**Kick-off: tracked following carrier, 200 kg**

Nurseries, orchards and small builders ask our dealers for a carrier that walks behind a worker and leaves both hands free. We want a battery-electric cargo chassis on tracks for the catalogue, at 200 a year.

**Load**
- 200 kg, with its centre up to 300 mm above the deck.
- Half pallets of 800 x 600 mm must sit on it. Loading height is 500 mm at most.
- The front corners must take 250 N downward when someone leans on them.

**Size and ground**
- At most 750 mm wide and 1,150 mm long. Net mass 170 kg.
- It straddles a stone 100 mm high and 300 mm wide. Mean ground pressure, loaded, is 25 kPa at most.
- It works in rain and mud, on days up to 30 °C.

**Driving**
- 3.6 km/h on the level, slopes of 25 degrees up and down, and turns on the spot, all loaded.
- 48 V, to suit the chargers our dealers stock, with 2 kW of drive power in all.
- Two hours of level driving, loaded, on a charge. One person changes the battery without tools.
- It follows a tag worn by the user at 1.5 to 7 m, and obeys the same tag as a remote control to 30 m.

**Safety**
- People share its path. It must halt on touching someone before hard parts reach them.
- Loaded, it stops from full speed within 0.3 m on the level, and stands on a 25 degree slope without power.
- With a flat battery it can still be pushed on level ground.

We have our own fabrication shop with machining, sheet and tube work, welding and painting. Regular suppliers cover castings, forgings, mouldings, extrusions, rubber, gears, springs and electronics.

**Design reasoning**

**What a loaded bank and a turn ask of each track**

My list of pieces adds up to about 164 kg, under the 170 kg target. I size everything for 386 kg, or 3,790 N, which leaves 22 kg for caked mud. A 25 degree slope pulls with 3,790 x sin 25 = 1,600 N, or 800 N a track. The sprocket has 11 teeth at 60 mm pitch, a radius of 105 mm, so that is 84 N m. Rolling drag, estimated at 17 to 19 N m, brings it to about 100.

Turning on the spot is worse. With a friction of 1 and 662 mm of track on the ground, the scrubbing moment is 3,790 x 0.662 / 4 = 627 N m. Over tracks 566 mm apart that is 1,108 N each, or 116 N m, and 135 with drag.

**The load goes above the tracks**

A low bed between the tracks would be steadier. But two 148 mm tracks leave 454 mm of the 750, and a half pallet is 600 wide. So the deck lies over the tracks: 900 x 750 mm, its rim 450 mm up. Seven ribs of 20 x 20 x 2 mm tube carry the load, and the rim stands 6 mm above them to keep it from sliding off.

If a pallet rests on two lines 300 mm from the middle, each rib end takes 140 N at 120 mm from the hull: 16.8 N m, or about 23 MPa.

Deck and ribs are aluminium, 5083 sheet and 6061 tube, as steel would add 11.6 kg. With 250 N on a front corner, the front rim and 60 mm of floor alone would take 250 N x 195 mm = 49 N m, or 110 MPa. The sheet yields at 125, even beside a weld.

The rim alone isn't enough, even on the level. When the brakes close on 25 degrees, with 2,360 N, the load's share is 2,360 x 200 / 364 = 1,300 N, and friction, estimated at 0.3, holds only 530. On the level it holds 200 x 9.81 x 0.3 = 590 N, against the same 1,300, or 200 x 3 = 600 in an ordinary stop. So four bars of 20 x 10 mm are welded between the outer ribs, 8 mm above the floor, for two ratchet straps that come with the carrier. Pulled to 800 N a bar, they add 4 x 800 x 0.3 = 960 N. Every load must be strapped, on the level too. Each rib then takes 400 N at 165 mm, or 89 MPa, where 6061 bears about 115 beside a weld.

The hull between the tracks is 360 mm wide. At 200 a year I weld it from sawn 40 x 20 and 20 x 20 mm tube with laser-cut 2 mm skins; a pressed shell would need tools. The holes for deck, front panel and door are drilled after welding, through jigs.

Two 40 x 40 x 3 mm cross members join hull and track frames. Standing on one track, with the whole weight over one member, the moment is 3,790 N x 103 mm = 390 N m, or 82 MPa.

**Two motors that don't fit end to end**

One motor with a steering differential can't easily turn the machine on the spot, so each track has a 1 kW motor. Motor, brake and encoder are 189 mm long, and half the hull is 180, so they can't lie across it in line with the sprocket. They lie lengthways, each on a right-angle gearbox of 30:1.

Speed: 3,000 / 30 = 100 rpm x 0.66 m gives 1.1 m/s, which the controller holds to 1. Torque: 3.2 N m x 30 x 0.92 = 88 N m continuous. A worm gear starts at an efficiency of about 0.5, so twice the rated current would give only 96 N m, too little to turn. A helical-hypoid set, at 0.85, gives 163, and the driver limits it to 150.

A turned aluminium adapter carries each gearbox on a 15 mm drive plate. The plates are bored in line after welding. A flange bearing outside the plate supports the shaft close to the sprocket. I allow 3 kN at the sprocket, 1.4 kN of it peak pull and the rest track tension, 69 mm from the bearing's middle. The 25 mm shaft, of 42CrMo4, then sees 207 N m, or 135 MPa in bending. Peak torque adds 49 MPa of shear, and the collar's sharp step a notch, so its fatigue life must be worked out before release. The gearbox, 111 mm further in, still has to hold 207 / 0.111 = 1.9 kN, which its supplier must confirm.

**Wheels that stay put**

Three 130 mm road wheels a side are fixed to a 5 mm steel frame. Sprung bogies would ride better, but at walking pace I accept the hard ride. If two wheels carry everything on a kerb, each takes 1.9 kN, shared by two sealed 6005 bearings.

Wheels and idlers are sand-cast aluminium, A356-T6, with 3 degrees of draft, and treads and bearing seats turned. At 1,200 road wheels a year a pattern pays its way. In iron they would weigh 20.3 kg instead of 7.6, and the carrier would miss its mass. How fast mud wears the softer treads is to be tested.

Each idler sits in a fork that slides 50 mm under an M20 screw. There is no recoil spring, so a stone caught in the track strains it directly. Whether cords, fork and screw bear that is still to be worked out; if not, a spring must go in.

**Brakes, and people in the way**

Each motor has a 3.5 N m spring-applied brake: 3.5 x 30 = 105 N m at the sprocket, against 84 on the slope. With drag, both sides stop the machine with 2 x 124 / 0.105 = 2,360 N, or 6.1 m/s² at 386 kg and 6.5 at 364. Adding an estimated 0.06 s to react and the rotors' inertia, it halts in about 0.15 m.

With a high load that lifts the tail, so ordinary stops are left to the motors. They slow it at 3 m/s², until a timer in the safety relay closes the brakes 0.4 s after the command: 0.06 + 1 / 6 = 0.23 m, and on the level 3 x 0.53 is under 9.81 x 0.27. Nose down on more than 10 degrees they slow it at 2 m/s². If the driver fails during an ordinary stop, it rolls about 0.4 + 0.15 = 0.55 m on the level. Nose down on 10 degrees it reaches 1.3 m/s before the brakes grip, and rolls about 0.52 + 0.2 = 0.7 m. The stop button and a touched edge therefore close the brakes at once, so that a failed driver can't delay them.

A rubber safety edge runs across the whole front, about 15 mm ahead of all steel, and can give 12 mm. No such edge absorbs 0.15 m. So two ultrasonic sensors slow the machine to 0.1 m/s within 0.5 m of an obstacle, where I estimate a stop in 11 mm. A deep soft bumper would cover a missed obstacle too, but adds more than 0.15 m to the front, past the length limit. Stop button and edge go to a safety relay by their own cores, past every circuit board. Nothing guards the rear, so it reverses at 0.1 m/s at most, steep descents included.

The edge's carrier is a 25 x 15 x 1.5 mm tube on two folded arms. With 250 N at its end, the tube sees about 130 MPa at its screw holes. The nearer arm takes 410 N at 60 mm, or 150 MPa.

**A dry room with its heat outside**

The motor bay is open at the sides, so motors, brakes and encoders are bought sealed. The driver, contactor, relay and control board stand in a closed room behind a screwed splash wall. Vents and a fan would let in mud; instead the driver is screwed through the belly plate to a finned aluminium sink underneath. At 68 W and 2.3 W/K the sink runs about 30 K over the air, an estimate still to be tested. A foam gasket under the deck closes the top.

**Power, leads and following**

The 48 V, 30 Ah battery holds 1,440 Wh. Level driving takes 2 x 19 N m x 9.5 rad/s / 0.8 = 450 W, plus 60 W for electrics: about 2.8 hours. Main leads are 10 mm², behind an 80 A fuse. Fifteen leads pass the splash wall in a split frame, which takes them with their plugs on.

Bought radio direction finders in pods at front and rear locate the tag.

**Putting it together and getting back in**

The hull is welded, bored, drilled and coated. Then come road wheels, forks, electronics, gearmotors from above, and the splash wall. With the forks pushed home the tracks go on, and the screws tighten them. The front panel and the wired deck follow, then bumper, battery and door. Eight screws and outside plugs free the deck for service.

**Against the brief**

- 200 kg, centred 300 mm above the deck: met by calculation in deck ribs (89 of about 115 MPa) and cross members (82 of 235), with the load in the middle; it limits the descents below.
- Half pallet and loading height: met; about 890 x 746 mm clear, 450 mm high.
- Corner load: met, 150 MPa at most in mild steel, which yields at 235, and 110 in the deck's aluminium, which yields at 125.
- Width and length: length met, 1,014 mm. The width isn't shown: 750 mm as drawn has nothing to spare for the welded deck's tolerance, so deck and bumper must be drawn narrower by that much.
- Mass: met by calculation, about 164 kg against 170, but leads, paint, the stock's tolerance and the added edges of step 2 must fit into the 6 kg between, so the first carrier has to be weighed. Iron wheels and idlers would add 12.7 kg and a steel deck 11.6.
- Stone: met, 122 mm under the cross members. Close to the tracks the wheel bolts and nuts hang to about 75 mm, with 338 mm between them.
- Ground pressure: met, 3,790 N / (2 x 148 x 662 mm) = 19 kPa.
- Rain, mud and 30 °C: to be tested.
- Speed and turning: met by calculation; a turn takes 135 of the 150 N m peak, so only for a short time.
- Climbing: met by calculation for short climbs only, since 100 N m exceeds the continuous 88; a thermistor guards each motor.
- Descending: met only tail first, at 0.1 m/s, where 84 - 17 = 67 N m is within the continuous 88; tipping under the brakes is open (step 3). Nose first, a sudden stop would lift the tail, so anything over 15 degrees is refused.
- 48 V and 2 kW: met, with two 1 kW motors. Whether the dealers' chargers suit a lithium battery and this socket must be asked.
- Two hours: to be tested.
- Battery change: met, 13 kg, with finger latches, a strap handle and a plug.
- Following and remote range: to be tested.
- Halting on touch: to be tested at the front, where a stop from crawling speed takes 11 of the edge's 12 mm. Missed if the sensors overlook someone at full speed, missed for anyone lying below the edge, which starts 380 mm up, and missed at the sides and rear, which have neither edge nor sensors.
- Stopping and holding: met by calculation on firm ground, 0.23 m by the motors or 0.15 m by the brakes, and 105 N m; missed, at 0.55 m, if the driver fails during an ordinary stop, until the safety relay watches the tracks' speed itself and closes the brakes less than 0.09 s after such a failure (step 1); the tracks' grip in mud is to be tested. So is the tail, which lifts briefly when the brakes close at once with the load at its highest: the whole then has its centre about 0.53 m up and 0.27 m behind the front wheels, and 6.5 x 0.53 is more than 9.81 x 0.27.
- Pushing without power: to be tested. Each brake has a hand release, but loaded, the tracks alone drag with 2 x 19 / 0.105 = 360 N.

**Next steps**

The model below has neither of the first two yet, and all five hold up its release.

1. Swap the ultrasonic sensors for safety-rated ones on the safety relay that also see someone lying down, tested in rain. Let that relay watch both tracks' speed too, and close the brakes if the driver fails.
2. Fit safety edges on all four sides and low ones, clear of a slope's foot, at both ends of the tracks, each able to give at least a fifth more than its measured stop. The deck narrows, and its corners drop to 0.1 m/s in a turn on the spot: half a turn, 0.7 m out, then takes 3.14 x 0.7 / 0.1 = 22 s, and motors and driver must be tested at 135 N m for as long.
3. Work out how far the tail lifts when the brakes close at once, also after a power cut and nose down a slope. Do the same for the front, tail down on 25 degrees: 6.5 x 0.53 = 3.4 is barely under 9.81 x cos 25 x 0.39 = 3.5.
4. Test the aluminium treads for wear, and work out the sprocket shafts' fatigue life and whether cords, fork and screw bear a stone caught in the track.
5. Ask the buyer which chargers the dealers stock, how long loaded climbs last, whether steep descents at 0.1 m/s, tail first, will do, and whether one person must push it loaded.

design.py (build123d, millimetres) builds the pieces and their assembly, and ends with product, the parts list, where each made piece names the folder of its shop programs. Its other words: bodies: what moves as one, the first standing still; joins: how the copies of a body hold; joints: a tree, each at 0 in the pose drawn; stops: copies that meet at the end of a range; couples: gears, screws, belts and cables; followers: pushed along until they touch; rolls: how it runs on the floor; cables: drawn only; order: each copy with the way it comes from, and how far; show: about six seconds of the product at work; along: threaded on before the wire is fixed; carries: the load of its use; yearly: how many are made in a year; spec: the ratings, loads, sizes and flows of such a product; drives: what moves each axis; tools: tool points with their payload. Part 1 of 4:

FILE: design.py
"""Tracked following carrier, 200 kg. The front is toward -x, the left side toward -y."""

from math import acos, atan2, cos, degrees, dist, pi, radians, sin, tan

from build123d import *


SIDES = (-1, 1)  # left, right
X, Y, Z = Vector(1, 0, 0), Vector(0, 1, 0), Vector(0, 0, 1)
BASE = (Align.CENTER, Align.CENTER, Align.MIN)
TOP = (Align.CENTER, Align.CENTER, Align.MAX)

# Stock and holes
THIN, SHEET, BRACKET_T, FRAME_T, CHEEK_T, PLATE_T, THICK_T = 1.5, 2, 2.5, 5, 6, 10, 15
RAIL = (20, 40, 2, 3)  # square tube: width, height, wall, corner radius
POST = (20, 20, 2, 3)
RIB = (20, 20, 2, 2.5)
BEAM = (40, 40, 3, 5)
GUIDE = (50, 50, 4.5, 6)
CARRIER = (15, 25, 1.5, 2)
RAIL_W, RAIL_H, POST_W = RAIL[0], RAIL[1], POST[0]
CLEAR = {3: 3.4, 4: 4.5, 5: 5.5, 6: 6.6, 8: 9, 10: 11, 20: 20.5}
PITCH = {3: 0.5, 4: 0.7, 5: 0.8, 6: 1, 8: 1.25, 10: 1.5, 14: 2, 20: 2.5}
RIVET_NUT = {4: (6, 10), 5: (7, 12), 6: (9, 14)}  # hole, length
CLINCH = {3: (4.2, 6.3, 1.5), 4: (5.4, 7.9, 2), 5: (6.4, 8.7, 2)}  # hole, body, height
STANDOFF = {3: 4.2, 5: 7.1}
LEAD_GROMMET, TRUNK_GROMMET = (3, 6), (6, 10)  # bore, hole
GLAND, BREATHER, THREAD_PLAY = (32, 36, 10), (12, 17, 8), 0.3  # thread, across flats, the thread's length
VENT, LIP, SLOT_L = 4, 1.5, 9  # LIP: a grommet's flange; SLOT_L: for an M5 screw between welded parts

# Deck
DECK_L, DECK_W, DECK_TOP, RIM = 900, 750, 450, 28
DECK_Z = DECK_TOP - RIM
RIBS, RIB_PITCH, RIB_L = 7, 110, DECK_W - 2 * SHEET - 4
RIM_HOLES, RIM_HOLE_D, RIM_HOLE_Z = (76, 281, 325), 7, 434
LASH_GAPS, LASH_Y, LASH_Z, LASH_BAR = (1, 6), 345, 437, (20, 10)  # lashing bars lie in these gaps between ribs, counted from the front, and below the ribs' tops

# Hull
HULL_W, HULL_FRONT, HULL_REAR, TOP_REAR, HULL_Z = 360, -456, 406, 424, 164
HULL_Y, BAY_W = HULL_W / 2, HULL_W - 2 * RAIL_W
RAIL_Y, SILL_Z, LINTEL_Z = HULL_Y - RAIL_W / 2, HULL_Z + RAIL_H, DECK_Z - RAIL_H
TOP_RAIL_L, TOP_RAIL_X = TOP_REAR - HULL_FRONT, (TOP_REAR + HULL_FRONT) / 2
LOW_RAIL_L = HULL_REAR - HULL_FRONT - POST_W
POST_L, FRONT_POST_L, BAY_Z = LINTEL_Z - SILL_Z, LINTEL_Z - HULL_Z, (LINTEL_Z + SILL_Z) / 2
MID_POST_X, SKIN_FRONT, SKIN_REAR, SKIN_LAP, SKIN_TAB = -86, -92, 402, 6, 40
DECK_SCREWS = (-400, -64, 64, 400)  # along the top rail; the inner ones stand at the dry room's corners
FRONT_TIE_X, WALL_X, BULKHEAD_X = -280, -78, 50  # the electrics' dry room lies between splash wall and bulkhead
SEAL_FRAME, SEAL_WAY, SEAL_T, SEAL_GAP = (136, BAY_W), (106, 296), 3, 7  # the gasket's seat round the room's top, and its depth under the deck
GASKET, GASKET_W, GASKET_T, GASKET_R = (130, 318), 10, 10, (10, 4)  # the deck lands on the top rails, and squeezes it by 30 %
ROOM_X, ROOM_DROP = (WALL_X + RAIL_W + BULKHEAD_X) / 2, SEAL_GAP + SEAL_T  # the room's two upper cross rails lie this far under the top rails
PARTITION_Z, WALL_SPAN = BAY_Z - ROOM_DROP / 2, POST_L + RAIL_H - ROOM_DROP
PARTITION, WALL_BOLTS, BULKHEAD_POWER = (BAY_W - 2, WALL_SPAN + 24, 4), 240, (132, 262)  # BULKHEAD_POWER: y, z of its gland
BAY_X = BULKHEAD_X + RAIL_W
DRAINS, DRAIN_D, BREATHER_AT = (-88, 250), 10, (10, -110)  # both bays drain by open holes, the dry room by a breather
BEAM_SPREAD, BEAM_Z = 95, HULL_Z - SHEET - BEAM[1] / 2  # cross members

# Running gear
TRACK_Y, TRACK_W, LINKS, BELT_T, LUG_H = 283, 148, 38, 13, 15
CORD, RIDGE_H, RIDGE_W, POCKET = 12, 4, 26, (36, 19, 7)  # the ridge and its tooth pockets
HORN_Y, HORN_H, LUG_Y, SEAM = 22, 25, 38, 1.2
WHEEL_D, WHEEL_W, WHEEL_GAP, WHEEL_RIM, WHEEL_WEB, WHEEL_RIBS, WHEEL_RIB_H = 130, 108, 62, 6, 8, 6, 6
WHEEL_X, WHEEL_PITCH, WHEEL_Z = 48, 331, WHEEL_D / 2 + BELT_T + LUG_H
WHEELS_X = (WHEEL_X - WHEEL_PITCH, WHEEL_X, WHEEL_X + WHEEL_PITCH)
IDLER_X, IDLER_Z, IDLER_D, IDLER_W, IDLER_RIM, IDLER_WEB = 360, 249, 124, 20, 9, 10
HUB_D, DRAFT, CAST_R, IDLER_COLLAR = 62, 3, 3, (70, 16)  # IDLER_COLLAR: diameter, height from the middle
BEARING_BORE, BEARING_D, BEARING_W, SEAT_D = 25, 47, 12, 46.98  # 6005-2RS in an N7 bore, as warm aluminium grips less
CLIP_D, CLIP_T, CLIP_GROOVE = 49.5, 1.75, 1.85  # DIN 472
SLEEVE_D, SLEEVE_SEAT, SLEEVE_BORE, SLEEVE_NOSE = 30, 24.99, 20.5, 6  # a hollow axle with h6 seats, whose noses carry the spacers
SPACER_D, SPACER_BORE, SPACER_CHAMFER, HUB_ROOM, STACK_PLAY = 34, 25.1, 1.2, 7, 0.8  # the bolt draws the cheeks in by STACK_PLAY
SPACER_L = HUB_ROOM - STACK_PLAY / 2
FRAME_W, FRAME_TOP, FRAME_L, LOBE_R = 132, 210, 486, 43
ARCH_X, ARCH_Z, ARCH_R, FOOT_X, FOOT_R = 153, 132, 40, 287, 30
NOTCH_X, NOTCH_W = 198, 76  # the fork's cheeks slide with their whole thickness on either side of it
BEAM_L = 2 * TRACK_Y + FRAME_W - 2 * FRAME_T
GUSSET_W, GUSSET_H = TRACK_Y - FRAME_W / 2 - HULL_Y, 34
WHEEL_HUB = FRAME_W - 2 * FRAME_T - 2 * HUB_ROOM

# Tensioners
GUIDE_X, GUIDE_NUT_T, GUIDE_L, GUIDE_Z = -32, 20, 230, FRAME_TOP + GUIDE[1] / 2
SCREW_X, SCREW_L, JAM_NUT_H, TRAVEL = -143, 200, 18, 50
SLIDER_X, YOKE_X = SCREW_X + SCREW_L + CHEEK_T, GUIDE_X + GUIDE_NUT_T + GUIDE_L + TRAVEL
FORK_W, FORK_Z, FORK_RISE, YOKE_H, CHEEK_H, CHEEK_END = 90, FRAME_TOP + 0.5, 13, 46, 46, 28
IDLER_HUB = FORK_W - 2 * CHEEK_T - 2 * HUB_ROOM

# Drives
DRIVE_X, DRIVE_Z = -375, 235
TEETH, ROOT_R, TIP_R, TOOTH_ROOT, TOOTH_TIP, TOOTH_PHASE = 11, 89, 98, 30, 13, -3
SLOTS, SLOT_R, SLOT_W, SLOT_ARC, SLOT_PHASE = 4, 57, 20, 44, 23
BOSS_D, BOSS_SPIGOT, BOSS_IN, BOSS_OUT = 74, 60, 256, 298
SHAFT_D, SHAFT_PLAY, COLLAR_D, SHAFT_END, RELIEF = 25, 0.02, 32, 327, (16.4, 5)
SHIMS, SHIM_D, SHIM_T = 2, 35, 1  # none to four of them line the sprocket up with the wheels
KEY_W, KEY_H, KEY_DEPTH, HUB_KEYWAY = 8, 7, 4, 15.8  # DIN 6885
SHORT_KEY, LONG_KEY, END_TAP, END_FLOAT = 32, 70, 25, 1  # the sprocket's key starts beyond the fourth shim
PLATE_Y, PLATE_FRONT, PLATE_TOP, PLATE_REAR, PLATE_TOE = HULL_Y + THICK_T, -77, 67, 64, 100
UNIT_BOLTS, UNIT_THREAD, UNIT_LUG, UNIT_W = 99, 14, 13, 36  # flange bearing UCFL205
GEAR_W, GEAR_HUB, GEAR_FOOT, GEAR_TOP, INPUT_RISE, MOTOR_FACE, RATIO = 103, 112, 72, 102, 63, 95, 30  # gearbox size 063
GEAR_SPIGOT, GEAR_SPIGOT_H, GEAR_PCD, GEAR_TAP = 80, 3, 95, 14  # the standard output face of an RV 063: 80 h8, and M8 on a 95 circle
ADAPTER_D, ADAPTER_T, ADAPTER_BORE, PILOT_D, PILOT_L = 110, 26, 34, 44, 4  # it bridges the low rail, from gearbox to drive plate
SEAM_ROOM = 6  # over the low rail: a 3 mm fillet weld, and the scatter of tube and plate
ADAPTER_FLAT, RECESS_H = DRIVE_Z - SILL_Z - SEAM_ROOM, (GEAR_HUB - GEAR_W) / 2 + 1
GEAR_Y, GEAR_BOLTS = HULL_Y - ADAPTER_T - GEAR_W / 2, [(GEAR_PCD / 2 * cos(radians(a)), GEAR_PCD / 2 * sin(radians(a))) for a in range(0, 360, 45)]  # x, z
PLATE_BOLTS = [GEAR_BOLTS[k] for k in (0, 1, 3, 4)]  # those that pass the low rail and the flange bearing
MOTOR_W, MOTOR_L, MOTOR_FLANGE, MOTOR_BOLTS, MOTOR_PILOT = 110, 140, 12, 93.3, 85  # 110 frame
BRAKE_D, BRAKE_L, BRAKE_PCD, ENCODER_D, ENCODER_L, ENCODER_BOLTS = 87, 37, 72, 34, 12, 46  # a size 06 brake
LEVER_PIVOT, LEVER_R, LEVER_W, LEVER_L, LEVER_SWING, SWITCH_ANGLE = 14, 46, 10, 74, 10, 25  # its hand release, and the switch that watches it
ELBOW_D, ELBOW_OUT, ELBOW_START, ELBOW_END = 20, 68, 92, 112  # the motor's cable leaves backward through an elbow gland on its inner side
SHAFT_IN, COLLAR_Y, COLLAR_END = GEAR_Y - GEAR_HUB / 2 - END_FLOAT, PLATE_Y + UNIT_W, BOSS_IN - SHIMS * SHIM_T
MOTOR_X, MOTOR_Z = DRIVE_X + MOTOR_FACE, DRIVE_Z + INPUT_RISE
BRAKE_X = MOTOR_X + MOTOR_L
ENCODER_X = BRAKE_X + BRAKE_L

# Front panel
PANEL_X, PANEL_Z = HULL_FRONT - SHEET, HULL_Z - SHEET
PANEL_SCREWS = [HULL_Z + FRONT_POST_L / 2 + k * 100 for k in (-1, 0, 1)]
SOCKET_Z, SOCKET_BOLTS, ISOLATOR_Z, ISOLATOR_BOLTS = 354, 20, 299, 48
METER_Z, METER_HOLE, INLET_Z, INLET_BOLTS = 236, (58.5, 28.5), 184, 42
ISOLATOR_L, ISOLATOR_STUDS, KEY_UP, ISOLATOR_STROKE, STOP_STROKE = 56, 32, 24, 8, 3

# Bumper and ultrasonic sensors
BUMPER_L, BUMPER_X, BUMPER_Z, EDGE_DEPTH, PLUG_T = 750, -516.5, 392.5, 20, 2  # the edge stands 15 ahead of all steel
BUMPER_TOP, BUMPER_SCREWS, EDGE_LEAD_Y, EDGE_GLAND = BUMPER_Z + CARRIER[1] / 2, (150, 170), -70, 12
ARM_W, ARM_Y, ARM_DROP, ARM_L = 40, sum(BUMPER_SCREWS) / 2, 26, HULL_FRONT - BUMPER_X + CARRIER[0] / 2
BRACKET_X, BRACKET_Y, BRACKET_Z, BRACKET_W = -531, 187, BUMPER_TOP + FRAME_T, 90
BRACKET_FOOT, BRACKET_FACE, BRACKET_ROOF, BRACKET_LEAN = 40, 54, 22, 23
FOOT_SLOT, FOOT_SLOT_X, FOOT_SLOT_PITCH = (14, 7), 28, 62
PROBE_D, PROBE_RING, PROBE_PITCH, PROBE_UP = 15, (14.5, 18), 34, 31  # the rubber ring: bore, hole
BUMPER_ACCESS, BRACKET_NUTS = 10, [(BUMPER_X - BRACKET_X, s * (BRACKET_Y - y)) for y in BUMPER_SCREWS for s in SIDES]
SONAR_T, SONAR_NOSE, SOCKET_HOLE, SOCKET_L, PLUG_UP, PLUG_OUT = 11, 6, 8.2, 10, 6, 20  # M8 sensor sockets and their elbow plugs

# Pods
POD_X, POD_Z, POD_W, POD_H, POD_TOP, POD_LEAN = -DECK_L / 2 - SHEET, 423, 200, 97, 52, 14
POD_FOOT = POD_TOP + POD_H * tan(radians(POD_LEAN))
WINDOW, WINDOW_LAP, WINDOW_UP = (42, 62, 9), 5, 60
LUG_W, LUG_L, FINDER = 10, 15, (36, 50, 8)  # FINDER: the direction finder's case
POD_WAY, COMB_W, COMB_DEPTH = -497, POD_W - 2 * THIN - 1, 73.5  # the front pod's floor, and where the leads pass it
POD_SCREWS = [(s * (POD_W / 2 - THIN - LUG_W / 2), z) for s in SIDES for z in (439, 491)]
BUTTON_X, BUTTON_PITCH, BUTTON_D, STOP_X, STOP_Z = -478, 48, 16, -483, 499
SHOULDER_TOP, SHOULDER_FOOT, SHOULDER_LIP, CUTOUT = 110, 196, 16, ((102, 451), (140, 451), (102, 494))
TAIL_W, TAIL_H, TAIL_DEPTH, TAIL_Z = 112, 86, 20, 437
TAIL_SCREWS = [(s * 35, TAIL_Z + TAIL_H / 2 - THIN - LUG_W / 2) for s in SIDES] + [(s * (TAIL_W / 2 - THIN - LUG_W / 2), RIM_HOLE_Z) for s in SIDES]
EAR, EAR_Y, EAR_Z, EAR_SLOT = 24, 64, 409, (12, 8)

# Battery bay
BATTERY_W, BATTERY_H, BATTERY_REAR, HANDLE_Z, HANDLE_OUT = 190, 160, 382, 290, 12
HANDLE_CAP, HANDLE_CAPS, CAP_SCREW = (42, 28, 7), 136, 10
RUNNER_Y, RUNNER_L, BAY_L = 107, 318, HULL_REAR - RAIL_W - BAY_X
POWER_X, POWER_Y, POWER_SCREWS = 386, 139, (-20, -32)
FUSE_X, FUSE_CASE, FUSE_BOLTS = 285, (90, 38, 45), 102  # the fuses stand beside the battery, behind the door
BAY_SCREWS = [POWER_X + x for x in POWER_SCREWS] + [FUSE_X + s * FUSE_BOLTS / 2 for s in SIDES]
BATTERY_RAIL_L, HOLD_PAD, HOLD_PAD_X = TOP_REAR - RAIL_W - BAY_X, (100, 22, 18), (100, 250)  # the battery squeezes these pads by 4
DOOR_LEFT, DOOR_RIGHT, DOOR_Z, DOOR_H, DOOR_OPEN = -162, 155, 290, 180, 146.5
DOOR_SLOT, DOOR_SLOT_Y, PAD_Y = (12, 40, 2), 105, -15
HINGE_X, HINGE_Y, FITTING_Z, FITTING_BOLTS = HULL_REAR + 5, 160, (BAY_Z - 48, BAY_Z + 48), 26
LATCH_Y, LATCH_L, LATCH_RIVETS, LATCH_THROW, PAD = -127, 60, (44, 20), 8, (55, 95, 18)  # the battery squeezes the pad by a third
KEEPER_W, LATCH_BITE = 14, 5  # a bolt's bevel is as long as its bite, so a push shuts the door

# Electronics
TRAY_FRONT, TRAY_W, TRAY_TOP, TRAY_T, TRAY_LIFT, TRAY_TIE, TRAY_NOTCH = -56, 292, 390, 3, 10, 8, (-6, 290)  # TRAY_NOTCH: y, z of the room left for driver and gland
TRAY_Z, TRAY_BACK = PANEL_Z + TRAY_LIFT, BULKHEAD_X - TRAY_TIE
SHELF, UPRIGHT = TRAY_Z + TRAY_T, TRAY_BACK - TRAY_T
TRAY_SCREWS, TRAY_TIES = [(x, y) for x in (-48, -2) for y in (-137, -14)], [(s * 134, 360) for s in SIDES]
DRIVER, RESISTOR, CONTACTOR, RELAY, PRECHARGE = (8, 72), (-178, 0), (-34, -42), (13.5, -78), (-34, -108)  # x, y: two on the belly plate, three on the shelf
CONVERTER, DUMP_FUSE = (65, 345), (-15, 240)  # y, z on the upright
DRIVER_BOLTS, CONTACTOR_BOLTS, RELAY_BOLTS, PRECHARGE_BOLTS, CONVERTER_BOLTS, RESISTOR_BOLTS, DUMP_FUSE_BOLTS = (44, 140), 56, 110, 40, 88, 154, 46
SINK_L, SINK_BASE, FINS, FIN_PITCH, FIN_H, FIN_ROOT, FIN_TIP, FIN_R = 140, 6, 17, 14, 30, 3, 2.4, 1  # both sinks hang under the belly plate, and end above the cross members' undersides
DRIVER_SINK, SINK_TIES = (WHEEL_X, DRIVER[1] - 1.5 * FIN_PITCH), [(56, s * 5.5 * FIN_PITCH) for s in SIDES]  # every screw lies between two fins
SHIELD_L, SHIELD_W, SHIELD_H, SHIELD_FOOT, SHIELD_BOLTS = 190, 80, 42, 22, (106, 9 * FIN_PITCH)
ENTRY, ENTRY_Z, ENTRY_HOLE, ENTRY_BOLTS, INSERT = (58, 147, 17), MOTOR_Z, (36, 112), (32, 130), 22  # the splash wall's cable entry, and the pitch of its ten inserts
ENTRY_LEADS = ([{"resistor": 6.5, "thermal": 4}, {"main back": 7}, {"left phases": 12}, {"left brake": 5, "left encoder": 4}, {"stop": 6, "trunk": 5}],  # diameters in each insert, from below
               [{"charging": 5}, {"main out": 7}, {"right phases": 12}, {"right brake": 5, "right encoder": 4}, {"key back": 4, "key out": 4}])
ENTRY_WAYS = {name: (s * INSERT / 2, ENTRY_Z + (row - 2 + (k - (len(leads) - 1) / 2) / 2) * INSERT, d)
              for s, column in zip(SIDES, ENTRY_LEADS) for row, leads in enumerate(column) for k, (name, d) in enumerate(leads.items())}
GLAND_PITCH, GLAND_LEADS = 11, {"minus": (-1, -1, 7), "charging": (1, -1, 5), "main out": (-1, 1, 7), "key out": (1, 1, 4)}  # quarter in y and z, diameter
BOARD_T, BOARD_YZ, BOARD, BOARD_BOLTS, BOARD_LIFT = 1.6, (-72, 340), (100, 80), (90, 70), 12
BOARD_JACKS = {"supply": (-33, 31), "trunk": (-2, 31), "relay": (27, 31), "driver": (-33, -31)}
POD_BOARD, POD_BOARD_BOLTS, POD_BOARD_Z, POD_BOARD_LIFT = (110, 54), (100, 44), 457, 12
POD_JACKS = {"trunk": (0, -10), "left sonar": (38, -18), "right sonar": (-38, -18), "tail": (-20, -18), "buttons": (-32, 18), "finder": (-24, 4)}
COMB_LEADS = [-POD_JACKS[name][0] for name in ("left sonar", "tail", "right sonar")]
UNIT_SCREWS = [(x, y + s * span / 2) for (x, y), span in ((CONTACTOR, CONTACTOR_BOLTS), (RELAY, RELAY_BOLTS), (PRECHARGE, PRECHARGE_BOLTS)) for s in SIDES]
UPRIGHT_SCREWS = [(CONVERTER[0] + s * CONVERTER_BOLTS / 2, CONVERTER[1]) for s in SIDES] + [(DUMP_FUSE[0], DUMP_FUSE[1] + s * DUMP_FUSE_BOLTS / 2) for s in SIDES]
DRIVER_SCREWS = [(DRIVER[0] + i * DRIVER_BOLTS[0] / 2, DRIVER[1] + j * DRIVER_BOLTS[1] / 2) for i in SIDES for j in SIDES]
RESISTOR_SCREWS = [(RESISTOR[0], RESISTOR[1] + s * RESISTOR_BOLTS / 2) for s in SIDES]
SHIELD_SCREWS = [(RESISTOR[0] + i * SHIELD_BOLTS[0] / 2, RESISTOR[1] + j * SHIELD_BOLTS[1] / 2) for i in SIDES for j in SIDES]
TIE_SCREWS = [(DRIVER_SINK[0] + x, DRIVER_SINK[1] + y) for x, y in SINK_TIES]
DRIVER_TAPS, RESISTOR_TAPS = ([(x - at[0], y - at[1]) for x, y in screws] for at, screws in ((DRIVER_SINK, DRIVER_SCREWS), (RESISTOR, RESISTOR_SCREWS + SHIELD_SCREWS)))
ENTRY_SCREWS = [(i * ENTRY_BOLTS[0] / 2, ENTRY_Z + j * ENTRY_BOLTS[1] / 2) for i in SIDES for j in SIDES]
BOARD_SCREWS = [(BOARD_YZ[0] + i * BOARD_BOLTS[0] / 2, BOARD_YZ[1] + j * BOARD_BOLTS[1] / 2) for i in SIDES for j in SIDES]
POD_BOARD_SCREWS = [(i * POD_BOARD_BOLTS[0] / 2, POD_BOARD_Z + j * POD_BOARD_BOLTS[1] / 2) for i in SIDES for j in SIDES]


# ---------------------------------------------------------------- sections

def tube_section(stock):
    """A square tube's section, across X."""
    width, height, wall, corner = stock
    with BuildSketch(Plane.YZ) as section:
        RectangleRounded(width, height, corner)
        RectangleRounded(width - 2 * wall, height - 2 * wall, corner - wall, mode=Mode.SUBTRACT)
    return section.sketch


def mitre(length, end):
    """The 45 degree cut at one end of a rail whose long side is toward -Y."""
    return Plane((end * (length - RAIL_W) / 2, 0, 0), z_dir=(-end, -1, 0))


def bent_section(plane, outside, t):
    """A strip of thickness t whose outer face turns left at each point; the inside radius is t."""
    points = [Vector(p) for p in outside]
    normals = [Z.cross(b - a).normalized() for a, b in zip(points, points[1:])]
    pairs = zip([normals[0], *normals], [*normals, normals[-1]])
    inside = [p + (a + b) * (t / (1 + a.dot(b))) for p, (a, b) in zip(points, pairs)]
    with BuildSketch(plane) as section:
        with BuildLine():
            FilletPolyline(*points, radius=2 * t)
            FilletPolyline(*inside, radius=t)
            Line(points[0], inside[0])
            Line(points[-1], inside[-1])
        make_face()
    return section.sketch


def rounded_outline(plane, corners):
    """A closed outline through (u, v) or (u, v, radius)."""
    with BuildSketch(plane) as outline:
        Polygon(*[c[:2] for c in corners], align=None)
        for u, v, radius in (c for c in corners if len(c) == 3):
            fillet(outline.vertices().sort_by_distance((u, v, 0))[0], radius)
    return outline.sketch


def mirrored(half):
    """The corners of a whole outline from those of its half at positive v."""
    return half + [(c[0], -c[1], *c[2:]) for c in reversed(half)]


def facing(x, y, z, axis, x_dir=None):
    """A place whose Z points along axis."""
    return Plane((x, y, z), x_dir=x_dir, z_dir=axis).location


# ---------------------------------------------------------------- hull

def make_top_rail():
    with BuildPart() as rail:
        extrude(tube_section(RAIL), TOP_RAIL_L / 2, both=True)
        for end in SIDES:
            split(bisect_by=mitre(TOP_RAIL_L, end))
        with Locations(*[(x, 0, 0) for x in DECK_SCREWS]):
            Cylinder(RIVET_NUT[6][0] / 2, RAIL_H, align=BASE, mode=Mode.SUBTRACT)
    return rail.part


def make_low_rail():
    with BuildPart() as rail:
        extrude(tube_section(RAIL), LOW_RAIL_L / 2, both=True)
        split(bisect_by=mitre(LOW_RAIL_L, 1))
    return rail.part


def make_end_rail():
    with BuildPart() as rail:
        extrude(tube_section(RAIL), HULL_Y, both=True)
        for end in SIDES:
            split(bisect_by=mitre(HULL_W, end))
    return rail.part


def make_tie_rail():
    with BuildPart() as rail:
        extrude(tube_section(RAIL), BAY_W / 2, both=True)
        Cylinder(VENT / 2, RAIL_W, rotation=(90, 0, 0), align=BASE, mode=Mode.SUBTRACT)  # vent
    return rail.part


def make_wall_rail():
    with BuildPart() as rail:
        extrude(tube_section(RAIL), BAY_W / 2, both=True)
        with Locations(Rot(-90, 0, 0)), GridLocations(WALL_BOLTS, 0, 2, 1):
            Cylinder(RIVET_NUT[5][0] / 2, RAIL_W, align=BASE, mode=Mode.SUBTRACT)
    return rail.part


def make_battery_rail():
    with BuildPart() as rail:
        extrude(tube_section(RAIL), BATTERY_RAIL_L / 2, both=True)
        Cylinder(VENT / 2, RAIL_H, align=TOP, mode=Mode.SUBTRACT)
    return rail.part


def make_hold_pad():
    """Hangs under the battery rail; the battery slides in under its ramp."""
    length, height, width = HOLD_PAD
    with BuildPart() as pad:
        extrude(rounded_outline(Plane.XY, [(0, 0), (0, -height, 2), (length - 20, -height, 10), (length, 10 - height, 2), (length, 0)]), width, dir=Z)
    return pad.part


def make_front_post():
    with BuildPart() as post:
        extrude(tube_section(POST), FRONT_POST_L / 2, both=True)
        with Locations(*[(z - PANEL_SCREWS[1], 0, 0) for z in PANEL_SCREWS]):
            Cylinder(RIVET_NUT[5][0] / 2, POST_W, align=BASE, mode=Mode.SUBTRACT)
    return post.part


def make_middle_post():
    with BuildPart() as post:
        extrude(tube_section(POST), POST_L / 2, both=True)
    return post.part


def make_rear_post():
    with BuildPart() as post:
        extrude(tube_section(RAIL), POST_L / 2, both=True)
        with Locations(*[(z - BAY_Z + s * FITTING_BOLTS / 2, 0, 0) for z in FITTING_Z for s in SIDES]):
            Cylinder(RIVET_NUT[4][0] / 2, RAIL_H, align=BASE, mode=Mode.SUBTRACT)
    return post.part


def make_cross_member():
    with BuildPart() as beam:
        extrude(tube_section(BEAM), BEAM_L / 2, both=True)
        Cylinder(VENT / 2, BEAM[1], align=TOP, mode=Mode.SUBTRACT)  # vent and drain
    return beam.part


def make_gusset():
    """Stands on a cross member, between the hull's low rail and the track frame."""
    with BuildPart() as gusset:
        with BuildSketch() as outline:
            Rectangle(GUSSET_W, GUSSET_H, align=(Align.CENTER, Align.MIN))
            chamfer(outline.vertices().group_by(Axis.Y)[0], 5)
        extrude(amount=FRAME_T)
    return gusset.part


def make_battery_runner():
    with BuildPart() as runner:
        extrude(tube_section(POST), RUNNER_L / 2, both=True)
    return runner.part


def make_belly_plate():
    with BuildPart() as plate:
        with BuildSketch():
            with Locations(((HULL_FRONT + HULL_REAR - SHEET) / 2, 0)):
                RectangleRounded(HULL_REAR - SHEET - HULL_FRONT, HULL_W - 2 * SHEET, 2)
            with Locations(*TRAY_SCREWS):
                Circle(STANDOFF[5] / 2, mode=Mode.SUBTRACT)
            for places, hole in ((TIE_SCREWS, CLINCH[4][0]), (DRIVER_SCREWS + RESISTOR_SCREWS + SHIELD_SCREWS, CLEAR[4]), ([BREATHER_AT], BREATHER[0] + THREAD_PLAY)):
                with Locations(*places):
                    Circle(hole / 2, mode=Mode.SUBTRACT)
            with Locations(*[(DRIVE_X, s * (GEAR_Y - GEAR_SPIGOT_H)) for s in SIDES]):  # the gearboxes' feet dip into these
                RectangleRounded(2 * GEAR_FOOT + 4, GEAR_W + 2 * GEAR_SPIGOT_H + 4, 4, mode=Mode.SUBTRACT)
            with Locations(*[(x, 0) for x in DRAINS]):
                Circle(DRAIN_D / 2, mode=Mode.SUBTRACT)
        extrude(amount=SHEET)
    return plate.part


def make_side_skin():
    length, middle = SKIN_REAR - SKIN_FRONT, POST_L / 2
    with BuildPart() as skin:
        with BuildSketch():
            RectangleRounded(length, POST_L + 2 * SKIN_LAP, 2)
            with Locations((0, middle + SKIN_LAP)):  # an open seam between the two welded tabs
                RectangleRounded(length - 2 * SKIN_TAB, 2 * SKIN_LAP + 4, 1, mode=Mode.SUBTRACT)
        extrude(amount=SHEET / 2, both=True)
    return skin.part


def make_bulkhead():
    """Between the rails it reaches out to the side skins."""
    with BuildPart() as wall:
        with BuildSketch():
            RectangleRounded(*PARTITION)
            with Locations((0, BAY_Z - PARTITION_Z)):
                RectangleRounded(HULL_W - 1, POST_L - 2, 2)
            for places, hole in ((TRAY_TIES, STANDOFF[5]), ([BULKHEAD_POWER], GLAND[0] + THREAD_PLAY)):
                with Locations(*[(y, z - PARTITION_Z) for y, z in places]):
                    Circle(hole / 2, mode=Mode.SUBTRACT)
        extrude(amount=SHEET)
    return wall.part


def make_splash_wall():
    """Shuts the dry room off from the open motor bay."""
    with BuildPart() as wall:
        with BuildSketch():
            RectangleRounded(*PARTITION)
            with GridLocations(WALL_BOLTS, WALL_SPAN, 2, 2):  # oversize, for the welded rails' scatter
                Circle(CLEAR[6] / 2, mode=Mode.SUBTRACT)
            with Locations((0, ENTRY_Z - PARTITION_Z)):
                RectangleRounded(*ENTRY_HOLE, 2, mode=Mode.SUBTRACT)
                with GridLocations(*ENTRY_BOLTS, 2, 2):
                    Circle(CLINCH[5][0] / 2, mode=Mode.SUBTRACT)
        extrude(amount=SHEET)
    return wall.part


def make_seal_frame():
    """One flat seat for the gasket, on the dry room's upper cross rails; it is welded from below."""
    with BuildPart() as frame:
        with BuildSketch():
            RectangleRounded(*SEAL_FRAME, 2)
            RectangleRounded(*SEAL_WAY, 4, mode=Mode.SUBTRACT)
        extrude(amount=SEAL_T)
    return frame.part


def make_room_gasket():
    """Closed-cell EPDM, stuck under the deck and drawn at its free thickness."""
    with BuildPart() as gasket:
        with BuildSketch():
            RectangleRounded(*GASKET, GASKET_R[0])
            RectangleRounded(*(size - 2 * GASKET_W for size in GASKET), GASKET_R[1], mode=Mode.SUBTRACT)
        extrude(amount=GASKET_T)
    return gasket.part


def make_battery_tray():
    with BuildPart() as tray:
        with BuildSketch():
            Rectangle(BAY_L, BAY_W, align=(Align.MIN, Align.CENTER))
            with Locations(*[(x - BAY_X, POWER_Y) for x in BAY_SCREWS]):
                Circle(CLINCH[4][0] / 2, mode=Mode.SUBTRACT)
        extrude(amount=SHEET)
    return tray.part


def make_drive_plate():
    foot = HULL_Z + 4 - DRIVE_Z
    with BuildPart() as plate:
        with BuildSketch():
            add(rounded_outline(Plane.XY, [(PLATE_FRONT, foot, 2), (PLATE_TOE, foot, 2), (PLATE_TOE, SILL_Z - DRIVE_Z, 5), (PLATE_REAR, PLATE_TOP, 5), (PLATE_FRONT, PLATE_TOP, 2)]))
            Circle(PILOT_D / 2, mode=Mode.SUBTRACT)  # H7 for the adapter's pilot, bored in the welded hull
            with Locations(*PLATE_BOLTS):
                Circle(CLEAR[8] / 2, mode=Mode.SUBTRACT)
            with GridLocations(0, UNIT_BOLTS, 1, 2):
                Circle(UNIT_THREAD / 2, mode=Mode.SUBTRACT)  # tapped
        extrude(amount=THICK_T)
    return plate.part


def make_gearbox_adapter():
    """Z runs outward from the gearbox's face, and X is up. Its flat clears the low rail's weld; the four screws clock it."""
    with BuildPart() as adapter:
        revolve(rounded_outline(Plane.XZ, adapter_corners()), Axis.Z)
        split(bisect_by=Plane.YZ.offset(-ADAPTER_FLAT))
        with Locations(*[(z, x, ADAPTER_T) for x, z in PLATE_BOLTS]):
            Hole(CLEAR[8] / 2)
    return adapter.part


def adapter_corners():
    """As (r, z): from the 80 H7 recess round the outside to the pilot, which is 0.02 under its bore."""
    recess, rim, pilot, bore, end = GEAR_SPIGOT / 2, ADAPTER_D / 2, PILOT_D / 2 - 0.01, ADAPTER_BORE / 2, ADAPTER_T + PILOT_L
    return [(bore, RECESS_H), (recess, RECESS_H), (recess, 0.5), (recess + 0.5, 0), (rim - 0.5, 0), (rim, 0.5), (rim, ADAPTER_T - 0.5), (rim - 0.5, ADAPTER_T),
            (pilot, ADAPTER_T), (pilot, end - 1), (pilot - 1, end), (bore, end)]


def make_front_panel():
    with BuildPart() as panel:
        with BuildSketch():
            with Locations((0, (PANEL_Z + LINTEL_Z) / 2 - ISOLATOR_Z)):
                RectangleRounded(HULL_W, LINTEL_Z - PANEL_Z, 2)
            with Locations(*[(s * RAIL_Y, z - ISOLATOR_Z) for s in SIDES for z in PANEL_SCREWS]):
                Circle(CLEAR[5] / 2, mode=Mode.SUBTRACT)
            Circle(12.5, mode=Mode.SUBTRACT)
            with GridLocations(0, ISOLATOR_BOLTS, 1, 2):
                Circle(CLEAR[5] / 2, mode=Mode.SUBTRACT)
            with Locations((0, SOCKET_Z - ISOLATOR_Z)):
                Circle(8.25, mode=Mode.SUBTRACT)
                with GridLocations(SOCKET_BOLTS, SOCKET_BOLTS, 2, 2):
                    Circle(CLINCH[3][0] / 2, mode=Mode.SUBTRACT)
            with Locations((0, METER_Z - ISOLATOR_Z)):
                Rectangle(*METER_HOLE, mode=Mode.SUBTRACT)
            with Locations((0, INLET_Z - ISOLATOR_Z)):
                Circle(12, mode=Mode.SUBTRACT)
                with GridLocations(INLET_BOLTS, 0, 2, 1):
                    Circle(CLINCH[3][0] / 2, mode=Mode.SUBTRACT)
        extrude(amount=SHEET)
    return panel.part


def make_door():
    with BuildPart() as door:
        with BuildSketch():
            with Locations(((DOOR_LEFT + DOOR_RIGHT) / 2, 0)):
                RectangleRounded(DOOR_RIGHT - DOOR_LEFT, DOOR_H, 2)
            with Locations(*[(LATCH_Y, z - DOOR_Z) for z in FITTING_Z]), GridLocations(*LATCH_RIVETS, 2, 2):
                Circle(3.2 / 2, mode=Mode.SUBTRACT)
            with Locations((DOOR_SLOT_Y, 0)):
                RectangleRounded(*DOOR_SLOT, mode=Mode.SUBTRACT)
        extrude(amount=SHEET)
    return door.part


def make_door_pad():
    with BuildPart() as pad:
        with BuildSketch():
            RectangleRounded(*PAD[:2], 2)
        extrude(amount=PAD[2])
    return pad.part


def make_electronics_tray():
    """A shelf for contactor and relay, and an upright for board, converter and fuse; the origin lies under the upright's back."""
    with BuildPart() as tray:
        extrude(bent_section(Plane.XZ, [(TRAY_FRONT - TRAY_BACK, 0), (0, 0), (0, TRAY_TOP - TRAY_Z)], TRAY_T), TRAY_W / 2, both=True)
        with BuildSketch(Plane.YZ):
            with Locations((TRAY_NOTCH[0], TRAY_NOTCH[1] - TRAY_Z)):
                RectangleRounded(TRAY_W, TRAY_W, 4, align=(Align.MIN, Align.MAX))
        extrude(amount=TRAY_FRONT - TRAY_BACK, mode=Mode.SUBTRACT)
        fillet(tray.edges().filter_by(Axis.Z).group_by(Axis.X)[0] + tray.edges().filter_by(Axis.X).group_by(Axis.Z)[-1], 4)
        with BuildSketch():
            for places, hole in ((TRAY_SCREWS, CLEAR[5]), (UNIT_SCREWS, CLINCH[4][0])):
                with Locations(*[(x - TRAY_BACK, y) for x, y in places]):
                    Circle(hole / 2)
        extrude(amount=TRAY_T, mode=Mode.SUBTRACT)
        with BuildSketch(Plane.YZ):
            with Locations(*[(y, z - TRAY_Z) for y, z in TRAY_TIES]):
                SlotOverall(SLOT_L, CLEAR[5], rotation=90)
            for places, hole in ((UPRIGHT_SCREWS, CLINCH[4][0]), (BOARD_SCREWS, STANDOFF[3])):
                with Locations(*[(y, z - TRAY_Z) for y, z in places]):
                    Circle(hole / 2)
        extrude(amount=-TRAY_T, mode=Mode.SUBTRACT)
    return tray.part


def sink_corners():
    """A heat sink's section as (y, z); its flat back lies at z = 0."""
    root, tip, corners = -SINK_BASE, -SINK_BASE - FIN_H, []
    for k in range(FINS):
        y = (k - (FINS - 1) / 2) * FIN_PITCH
        corners += [(y - FIN_ROOT / 2, root), (y - FIN_TIP / 2, tip), (y + FIN_TIP / 2, tip), (y + FIN_ROOT / 2, root)]
    half = corners[-1][0]
    return [(-half, 0), *corners[1:-1], (half, 0)]


def make_sink(taps, holes=()):
    """The fins run along X, with the robot's way."""
    with BuildPart() as sink:
        with BuildSketch(Plane.YZ) as section:
            Polygon(*sink_corners(), align=None)
            fillet(section.vertices(), FIN_R)
        extrude(amount=SINK_L / 2, both=True)
        with Locations(*taps):
            Hole(4 / 2)  # M4
        for place in holes:
            with Locations(place):
                Hole(CLEAR[4] / 2)
    return sink.part


def make_driver_sink():
    return make_sink(DRIVER_TAPS, SINK_TIES)


def make_resistor_sink():
    return make_sink(RESISTOR_TAPS)


def make_resistor_shield():
    """A hat over the brake resistor: it keeps leaves off it, and its heat off the leads above."""
    foot, wall = SHIELD_W / 2 + SHIELD_FOOT, SHIELD_W / 2
    with BuildPart() as shield:
        with BuildSketch(Plane.XZ) as section:
            with Locations((0, SHEET / 2)):
                Rectangle(2 * foot, SHEET)
            Rectangle(2 * wall, SHIELD_H, align=(Align.CENTER, Align.MIN))
            Rectangle(2 * (wall - SHEET), SHIELD_H - SHEET, align=(Align.CENTER, Align.MIN), mode=Mode.SUBTRACT)
            for x, z, radius in ((wall, SHEET, SHEET), (wall - SHEET, 0, 2 * SHEET), (wall, SHIELD_H, 2 * SHEET), (wall - SHEET, SHIELD_H - SHEET, SHEET)):
                fillet([section.vertices().sort_by_distance((s * x, z, 0))[0] for s in SIDES], radius)
        extrude(amount=SHIELD_L / 2, both=True)
        with GridLocations(*SHIELD_BOLTS, 2, 2):
            Hole(CLEAR[4] / 2)
    return shield.part


# ---------------------------------------------------------------- track frames and tensioners

def frame_outline(top):
    """A cheek with three lobes for the axles, seen from the side; the origin is the centre axle."""
    run, shoulder = WHEEL_PITCH - FRAME_L / 2, FRAME_TOP - WHEEL_Z - 2 * FRAME_T
    slope = atan2(shoulder, -run) - acos(LOBE_R / dist((0, 0), (run, shoulder)))
    nose = WHEEL_PITCH + LOBE_R * (1 + sin(slope)) / cos(slope)
    right = [(2 * ARCH_X - FOOT_X, -LOBE_R, FOOT_R), (ARCH_X, ARCH_Z - WHEEL_Z, ARCH_R), (FOOT_X, -LOBE_R, FOOT_R), (nose, -LOBE_R, LOBE_R), (FRAME_L / 2, shoulder), (FRAME_L / 2, top)]
    with BuildSketch() as outline:
        add(rounded_outline(Plane.XY, right + [(-c[0], *c[1:]) for c in reversed(right)]))
        with GridLocations(WHEEL_PITCH, 0, 3, 1):
            Circle(CLEAR[20] / 2, mode=Mode.SUBTRACT)
    return outline.sketch


def make_inner_cheek():
    with BuildPart() as cheek:  # welded under the frame's top, not folded from it
        with BuildSketch():
            add(frame_outline(FRAME_TOP - WHEEL_Z - FRAME_T))
            with Locations((0, BEAM_Z - BEAM[1] / 2 - WHEEL_Z)), GridLocations(2 * BEAM_SPREAD, 0, 2, 1):  # the cross members rest in these
                RectangleRounded(BEAM[0] + 0.5, BEAM[1] + 0.5, BEAM[3] - 1, align=(Align.CENTER, Align.MIN), mode=Mode.SUBTRACT)
        extrude(amount=FRAME_T / 2, both=True)
    return cheek.part


def make_left_track_frame():
    """The top and the outer cheek; the origin is the middle of the centre axle."""
    top, half = FRAME_TOP - WHEEL_Z, FRAME_W / 2
    with BuildPart() as frame:
        extrude(bent_section(Plane.YZ, [(half, top), (-half, top), (-half, -LOBE_R - 1)], FRAME_T), WHEEL_PITCH + LOBE_R + 1, both=True)
        extrude(Plane.XZ * frame_outline(top + 1), FRAME_W, both=True, mode=Mode.INTERSECT)
        with BuildSketch(Plane.XY.offset(top)):  # room for the idler
            with Locations((NOTCH_X, 0)):
                RectangleRounded(FRAME_L / 4, NOTCH_W, 3, align=(Align.MIN, Align.CENTER))
        extrude(amount=-FRAME_T, mode=Mode.SUBTRACT)
    return frame.part


def make_right_track_frame():
    with BuildPart() as frame:
        add(mirror(make_left_track_frame(), Plane.XZ, mode=Mode.PRIVATE))
    return frame.part


def make_guide():
    with BuildPart() as guide:
        extrude(tube_section(GUIDE), GUIDE_L / 2, both=True)
    return guide.part


def make_guide_nut():
    with BuildPart() as nut:
        with BuildSketch():
            RectangleRounded(*GUIDE[:2], GUIDE[3])
            Circle(20 / 2, mode=Mode.SUBTRACT)  # M20
        extrude(amount=GUIDE_NUT_T)
    return nut.part


def make_slider():
    with BuildPart() as slider:
        extrude(tube_section(BEAM), (YOKE_X - SLIDER_X) / 2, both=True)
        Cylinder(VENT / 2, BEAM[1], align=TOP, mode=Mode.SUBTRACT)  # vent and drain
    return slider.part


def make_slider_cap():
    with BuildPart() as cap:
        with BuildSketch():
            RectangleRounded(BEAM[0] - 3, BEAM[1] - 3, BEAM[3] - 1)
        extrude(amount=CHEEK_T)
    return cap.part


def make_yoke():
    with BuildPart() as yoke:
        with BuildSketch():
            Rectangle(FORK_W - 2 * CHEEK_T, YOKE_H)
        extrude(amount=PLATE_T)
    return yoke.part


def make_fork_cheek():
    """The origin is the idler's axle."""
    with BuildPart() as cheek:
        with BuildSketch():
            with Locations(Rot(0, 0, FORK_RISE) * Pos(CHEEK_END, 0)):
                RectangleRounded(3 * CHEEK_H, CHEEK_H, 4, align=(Align.MAX, Align.CENTER))
            with Locations((YOKE_X + 4 - IDLER_X, FORK_Z - IDLER_Z)):
                Rectangle(3 * CHEEK_H, 2 * CHEEK_H, align=Align.MIN, mode=Mode.INTERSECT)
            Circle(CLEAR[20] / 2, mode=Mode.SUBTRACT)
        extrude(amount=CHEEK_T / 2, both=True)
    return cheek.part


# ---------------------------------------------------------------- wheels and sprockets

def bore_section(hub):
    """The through bore of a hub, with lead-ins and a circlip groove behind each bearing."""
    r, end, seat = SEAT_D / 2, hub / 2, hub / 2 - BEARING_W
    half = [(r, seat - CLIP_GROOVE), (CLIP_D / 2, seat - CLIP_GROOVE), (CLIP_D / 2, seat), (r, seat), (r, end - 1), (r + 1, end), (0, end)]
    return rounded_outline(Plane.XZ, mirrored(half))


def wheel_corners(stock=0):
    """Half a road wheel's section as (r, z, radius), with machining stock on treads and end faces."""
    r, hub, inner, face, end = WHEEL_D / 2, HUB_D / 2, WHEEL_GAP / 2, WHEEL_W / 2, WHEEL_HUB / 2
    web, lean = inner + WHEEL_WEB, tan(radians(DRAFT))
    rim = [(r + stock * 1.25, inner), (r + stock, face + stock)] if stock else [(r - 1, inner), (r, inner + 1), (r, face - 1), (r - 1, face)]
    return [(hub, inner, CAST_R), *rim, (r - WHEEL_RIM + stock * lean, face + stock), (r - WHEEL_RIM - (face - web) * lean, web, CAST_R),
            (hub + (end - web) * lean, web, CAST_R), (hub - stock * lean, end + stock), (0, end + stock)]


def make_wheel_blank(stock=0):
    with BuildPart() as blank:
        revolve(rounded_outline(Plane.XZ, mirrored(wheel_corners(stock))), Axis.Z)
        section = rounded_outline(Plane((HUB_D / 2 - 3, 0, WHEEL_GAP / 2 + WHEEL_WEB), x_dir=Z, z_dir=X), mirrored([(-1, 7), (0, 7), (0, 3, CAST_R), (WHEEL_RIB_H, 2.4, 1.5)]))
        rib = extrude(section, (WHEEL_D - HUB_D) / 2, dir=X, mode=Mode.PRIVATE)
        with PolarLocations(0, WHEEL_RIBS), Locations(Rot(0, 0, 0), Rot(180, 0, 0)):
            add(rib)
    return blank.part


def make_road_wheel():
    with BuildPart() as wheel:
        add(make_wheel_blank())
        revolve(bore_section(WHEEL_HUB), Axis.Z, mode=Mode.SUBTRACT)
    return wheel.part


def idler_corners(stock=0):
    """Half an idler's section as (r, z, radius), with machining stock on tread and hub faces."""
    r, hub, face, web, end, lean = IDLER_D / 2, HUB_D / 2, IDLER_W / 2, IDLER_WEB / 2, IDLER_HUB / 2, tan(radians(DRAFT))
    rim = [(r + stock * 1.25, 0), (r + stock, face)] if stock else [(r, face - 1), (r - 1, face)]
    collar, step = IDLER_COLLAR[0] / 2, IDLER_COLLAR[1]
    return [*rim, (r - IDLER_RIM, face, 1), (r - IDLER_RIM - face + web, web, CAST_R), (collar + (step - web) * lean, web, CAST_R), (collar, step, 1),
            (hub + (end - step) * lean, step, 2), (hub - stock * lean, end + stock), (0, end + stock)]


def make_idler_blank(stock=0):
    with BuildPart() as blank:
        revolve(rounded_outline(Plane.XZ, mirrored(idler_corners(stock))[:-1 if stock else None]), Axis.Z)
    return blank.part


def make_idler():
    with BuildPart() as idler:
        add(make_idler_blank())
        revolve(bore_section(IDLER_HUB), Axis.Z, mode=Mode.SUBTRACT)
    return idler.part


def sleeve_corners(hub):
    """Half a hollow axle's outside as (r, z), from the shoulder for one bearing to the end of its nose."""
    seat, end = SLEEVE_SEAT / 2, hub / 2 + SLEEVE_NOSE
    return [(SLEEVE_D / 2, hub / 2 - BEARING_W), (seat, hub / 2 - BEARING_W), (seat, end - 0.5), (seat - 0.5, end)]


def make_sleeve(hub):
    with BuildPart() as sleeve:
        revolve(rounded_outline(Plane.XZ, mirrored([*sleeve_corners(hub), (SLEEVE_BORE / 2, hub / 2 + SLEEVE_NOSE)])), Axis.Z)
    return sleeve.part


def make_wheel_sleeve():
    return make_sleeve(WHEEL_HUB)


def make_idler_sleeve():
    return make_sleeve(IDLER_HUB)


def make_axle_spacer():
    """Its chamfers lead it in between the cheeks, and keep it off the bearing's seal."""
    with BuildPart() as spacer:
        Cylinder(SPACER_D / 2, SPACER_L)
        chamfer(spacer.edges().filter_by(GeomType.CIRCLE), SPACER_CHAMFER)
        Hole(SPACER_BORE / 2)
    return spacer.part

def make_sprocket():
    with BuildPart() as sprocket:
        with BuildSketch() as outline:
            Circle(ROOT_R)
            tooth = rounded_outline(Plane.XY, mirrored([(ROOT_R - 3, TOOTH_ROOT / 2), (TIP_R, TOOTH_TIP / 2, 4)]))
            with PolarLocations(0, TEETH, start_angle=TOOTH_PHASE):
                add(tooth)
            fillet(outline.vertices().filter_by(lambda v: abs(Vector(v).length - ROOT_R) < 0.01), 6)
            for k in range(SLOTS):
                SlotArc(CenterArc((0, 0), SLOT_R, SLOT_PHASE - SLOT_ARC / 2 + k * 360 / SLOTS, SLOT_ARC, mode=Mode.PRIVATE), SLOT_W, mode=Mode.SUBTRACT)
            Circle(BOSS_SPIGOT / 2 + 0.15, mode=Mode.SUBTRACT)
        extrude(amount=THICK_T / 2, both=True)
    return sprocket.part


def make_sprocket_hub():
    """Z runs outward from the hub's inner face. Its H7 bore and its keyway are cut in the welded sprocket."""
    length, step = BOSS_OUT - BOSS_IN, TRACK_Y + THICK_T / 2 - BOSS_IN
    with BuildPart() as hub:
        Cylinder(BOSS_SPIGOT / 2, step, align=BASE)
        with Locations((0, 0, step)):
            Cylinder(BOSS_D / 2, length - step, align=BASE)
        Hole(SHAFT_D / 2)
        ends = hub.edges().filter_by(GeomType.CIRCLE).group_by(Axis.Z)
        chamfer(ends[0] + ends[-1], 1)
        Box(HUB_KEYWAY, KEY_W, length, align=(Align.MIN, Align.CENTER, Align.MIN), mode=Mode.SUBTRACT)
    return hub.part


def shaft_corners():
    """The sprocket shaft's outside as (r, z); Z is the distance from the robot's middle."""
    r, collar, neck, thread = (SHAFT_D - SHAFT_PLAY) / 2, COLLAR_D / 2, RELIEF[0] / 2, 10
    shoulder = BOSS_OUT - 3
    return [(r - 1, SHAFT_IN), (r, SHAFT_IN + 1), (r, COLLAR_Y), (collar - 0.5, COLLAR_Y), (collar, COLLAR_Y + 0.5), (collar, COLLAR_END - 0.5), (collar - 0.5, COLLAR_END), (r, COLLAR_END),
            (r, shoulder - 1), (r - 1, shoulder), (neck, shoulder), (neck, shoulder + RELIEF[1]), (thread, shoulder + RELIEF[1]), (thread, SHAFT_END - 2), (thread - 2, SHAFT_END)]


SHAFT_KEYS = ((GEAR_Y, LONG_KEY), ((BOSS_IN + BOSS_OUT) / 2, SHORT_KEY))  # middle, length


def make_sprocket_shaft():
    with BuildPart() as shaft:
        revolve(rounded_outline(Plane.XZ, [(0, SHAFT_IN), *shaft_corners(), (0, SHAFT_END)]), Axis.Z)
        with BuildSketch(Plane.YZ.offset(SHAFT_D / 2 - KEY_DEPTH)):
            for middle, length in SHAFT_KEYS:
                with Locations((0, middle)):
                    SlotOverall(length, KEY_W, rotation=90)
        extrude(amount=KEY_DEPTH, mode=Mode.SUBTRACT)
        with Locations((0, 0, SHAFT_IN)):
            Cylinder(10 / 2, END_TAP, align=BASE, mode=Mode.SUBTRACT)  # M10 for the end bolt
            Cylinder(8.5 / 2, END_TAP + 5, align=BASE, mode=Mode.SUBTRACT)
    return shaft.part


# ---------------------------------------------------------------- deck, pods and bumper

def make_deck():
    """A pan; the origin is the middle of its underside."""
    x, y, bend = DECK_L / 2, DECK_W / 2, 2 * SHEET
    with BuildPart() as deck:
        extrude(bent_section(Plane.YZ, [(-y, RIM), (-y, 0), (y, 0), (y, RIM)], SHEET), x - bend, both=True)
        extrude(bent_section(Plane.XZ, [(-x, RIM), (-x, 0), (x, 0), (x, RIM)], SHEET), y - bend, both=True)
        with Locations((0, 0, bend + 1)):  # the rims run on to meet at the welded corners
            with GridLocations(0, DECK_W - SHEET, 1, 2):
                Box(DECK_L, SHEET, RIM - bend - 1, align=BASE)
            with GridLocations(DECK_L - SHEET, 0, 2, 1):
                Box(SHEET, DECK_W - 2 * SHEET - 0.6, RIM - bend - 1, align=BASE)
        with Locations(*[(TOP_RAIL_X + along, s * RAIL_Y, 0) for along in DECK_SCREWS for s in SIDES]):
            Hole(CLEAR[6] / 2)
        with BuildSketch(Plane.YZ):
            with Locations(*[(s * across, RIM_HOLE_Z - DECK_Z) for across in RIM_HOLES for s in SIDES]):
                Circle(RIM_HOLE_D / 2)
            with Locations(*[(across, z - DECK_Z) for across, z in TAIL_SCREWS if z < DECK_TOP]):
                Circle(CLEAR[4] / 2)
        extrude(amount=x, mode=Mode.SUBTRACT)
        with BuildSketch(Plane.YZ):
            with Locations(*[(across, z - DECK_Z) for across, z in POD_SCREWS if z < DECK_TOP]):
                Circle(CLEAR[4] / 2)
        extrude(amount=-x, mode=Mode.SUBTRACT)
    return deck.part


def make_deck_rib():
    with BuildPart() as rib:
        extrude(tube_section(RIB), RIB_L / 2, both=True)
    return rib.part


def make_lashing_bar():
    """Fills the gap between two ribs; a strap goes round it."""
    with BuildPart() as bar:
        Box(RIB_PITCH - RIB[0], *LASH_BAR)
        fillet(bar.edges().filter_by(Axis.X), 3)
    return bar.part


def make_pod_plate():
    """The plate with sloping shoulders; Y runs up from the pod's foot, and Z forward."""
    with BuildPart() as plate:
        with BuildSketch():
            Polygon((-SHOULDER_FOOT, 0), (SHOULDER_FOOT, 0), (SHOULDER_TOP, POD_H), (-SHOULDER_TOP, POD_H), align=None)
        extrude(amount=SHEET)
        slope = Vector(SHOULDER_TOP - SHOULDER_FOOT, POD_H)
        edge = Plane((SHOULDER_FOOT, 0, 0), x_dir=slope.cross(Z), z_dir=-slope)
        lip = extrude(bent_section(edge, [(-1, 0), (2 * SHEET, 0), (2 * SHEET, SHOULDER_LIP + SHEET)], SHEET), -slope.length, mode=Mode.PRIVATE)
        add(lip)
        mirror(lip, Plane.YZ)
        with BuildSketch():
            for s in SIDES:
                add(rounded_outline(Plane.XY, [(s * y, z - POD_Z, 1) for y, z in CUTOUT[::s]]))
            for places, hole in ((POD_SCREWS, CLEAR[4]), (POD_BOARD_SCREWS, STANDOFF[3])):
                with Locations(*[(y, z - POD_Z) for y, z in places]):
                    Circle(hole / 2)
        extrude(amount=SHEET, mode=Mode.SUBTRACT)
    return plate.part


POD_FACE = Plane((-POD_FOOT, 0, 0), x_dir=Y, z_dir=(cos(radians(POD_LEAN)), 0, -sin(radians(POD_LEAN))))  # Z points into the pod


def make_front_pod():
    """A hood, open behind and below; the origin is the middle of its lower rear edge."""
    half, bend, lean = POD_W / 2, 2 * THIN, radians(POD_LEAN)
    setback = bend * tan(pi / 4 - lean / 2)
    straight = POD_H / cos(lean) - setback
    low, high = [(p.X, p.Z) for p in (POD_FACE.from_local_coords((0, v, bend + 1)) for v in (0, straight))]
    with BuildPart() as pod:
        extrude(bent_section(Plane.XZ, [(0, POD_H), (-POD_TOP, POD_H), (-POD_FOOT, 0)], THIN), half - bend, both=True)
        with Locations((0, 0, POD_H)):
            Box(POD_TOP - setback - 1, POD_W - 2 * THIN - 0.6, THIN, align=(Align.MAX, Align.CENTER, Align.MAX))
        across = Plane(POD_FACE.origin, x_dir=Y, z_dir=-POD_FACE.y_dir)
        extrude(bent_section(across, [(-half, bend + 1), (-half, 0), (half, 0), (half, bend + 1)], THIN), -straight)
        for s in SIDES:
            with BuildSketch(Plane.XZ.offset(s * half)):
                Polygon(low, (low[0] + 4, 0), (0, 0), (0, POD_H), (high[0] + 2, POD_H), high, align=None)
            extrude(amount=-s * THIN)
        with BuildSketch(POD_FACE):
            with Locations((0, WINDOW_UP)):
                RectangleRounded(*WINDOW)
        extrude(amount=THIN, mode=Mode.SUBTRACT)
        with Locations((BUTTON_X - POD_X, 0, POD_H)), GridLocations(0, BUTTON_PITCH, 1, 3):
            Hole(BUTTON_D / 2 + 0.1, THIN)
        with Locations(facing(STOP_X - POD_X, -half, STOP_Z - POD_Z, -Y)):
            Hole(BUTTON_D / 2 + 0.1, THIN)
    return pod.part


def make_rear_pod():
    """A shallow pan; Y is up, and Z forward from its outer face."""
    x, y, bend, rim = TAIL_W / 2, TAIL_H / 2, 2 * THIN, DECK_TOP + 0.5 - TAIL_Z
    with BuildPart() as pod:
        extrude(bent_section(Plane.XZ, [(-x, TAIL_DEPTH), (-x, 0), (x, 0), (x, TAIL_DEPTH)], THIN), y - bend, both=True)
        extrude(bent_section(Plane.YZ, [(-y, TAIL_DEPTH), (-y, 0), (y, 0), (y, TAIL_DEPTH)], THIN), x - bend, both=True)
        with Locations((0, 0, bend + 1)):  # the walls run on to meet at the welded corners
            with GridLocations(TAIL_W - THIN, 0, 2, 1):
                Box(THIN, TAIL_H, TAIL_DEPTH - bend - 1, align=BASE)
            with GridLocations(0, TAIL_H - THIN, 1, 2):
                Box(TAIL_W - 2 * THIN - 0.6, THIN, TAIL_DEPTH - bend - 1, align=BASE)
        with BuildSketch(Plane.XY.offset(TAIL_DEPTH)):  # above the deck's rim they reach on to the pod's back
            with Locations((0, (rim + y) / 2)), GridLocations(TAIL_W - THIN, 0, 2, 1):
                Rectangle(THIN, y - rim)
            with Locations((0, y - THIN / 2)):
                Rectangle(TAIL_W - 2 * THIN - 0.6, THIN)
        extrude(amount=SHEET)
        with BuildSketch():
            RectangleRounded(*WINDOW)
        extrude(amount=THIN, mode=Mode.SUBTRACT)
    return pod.part
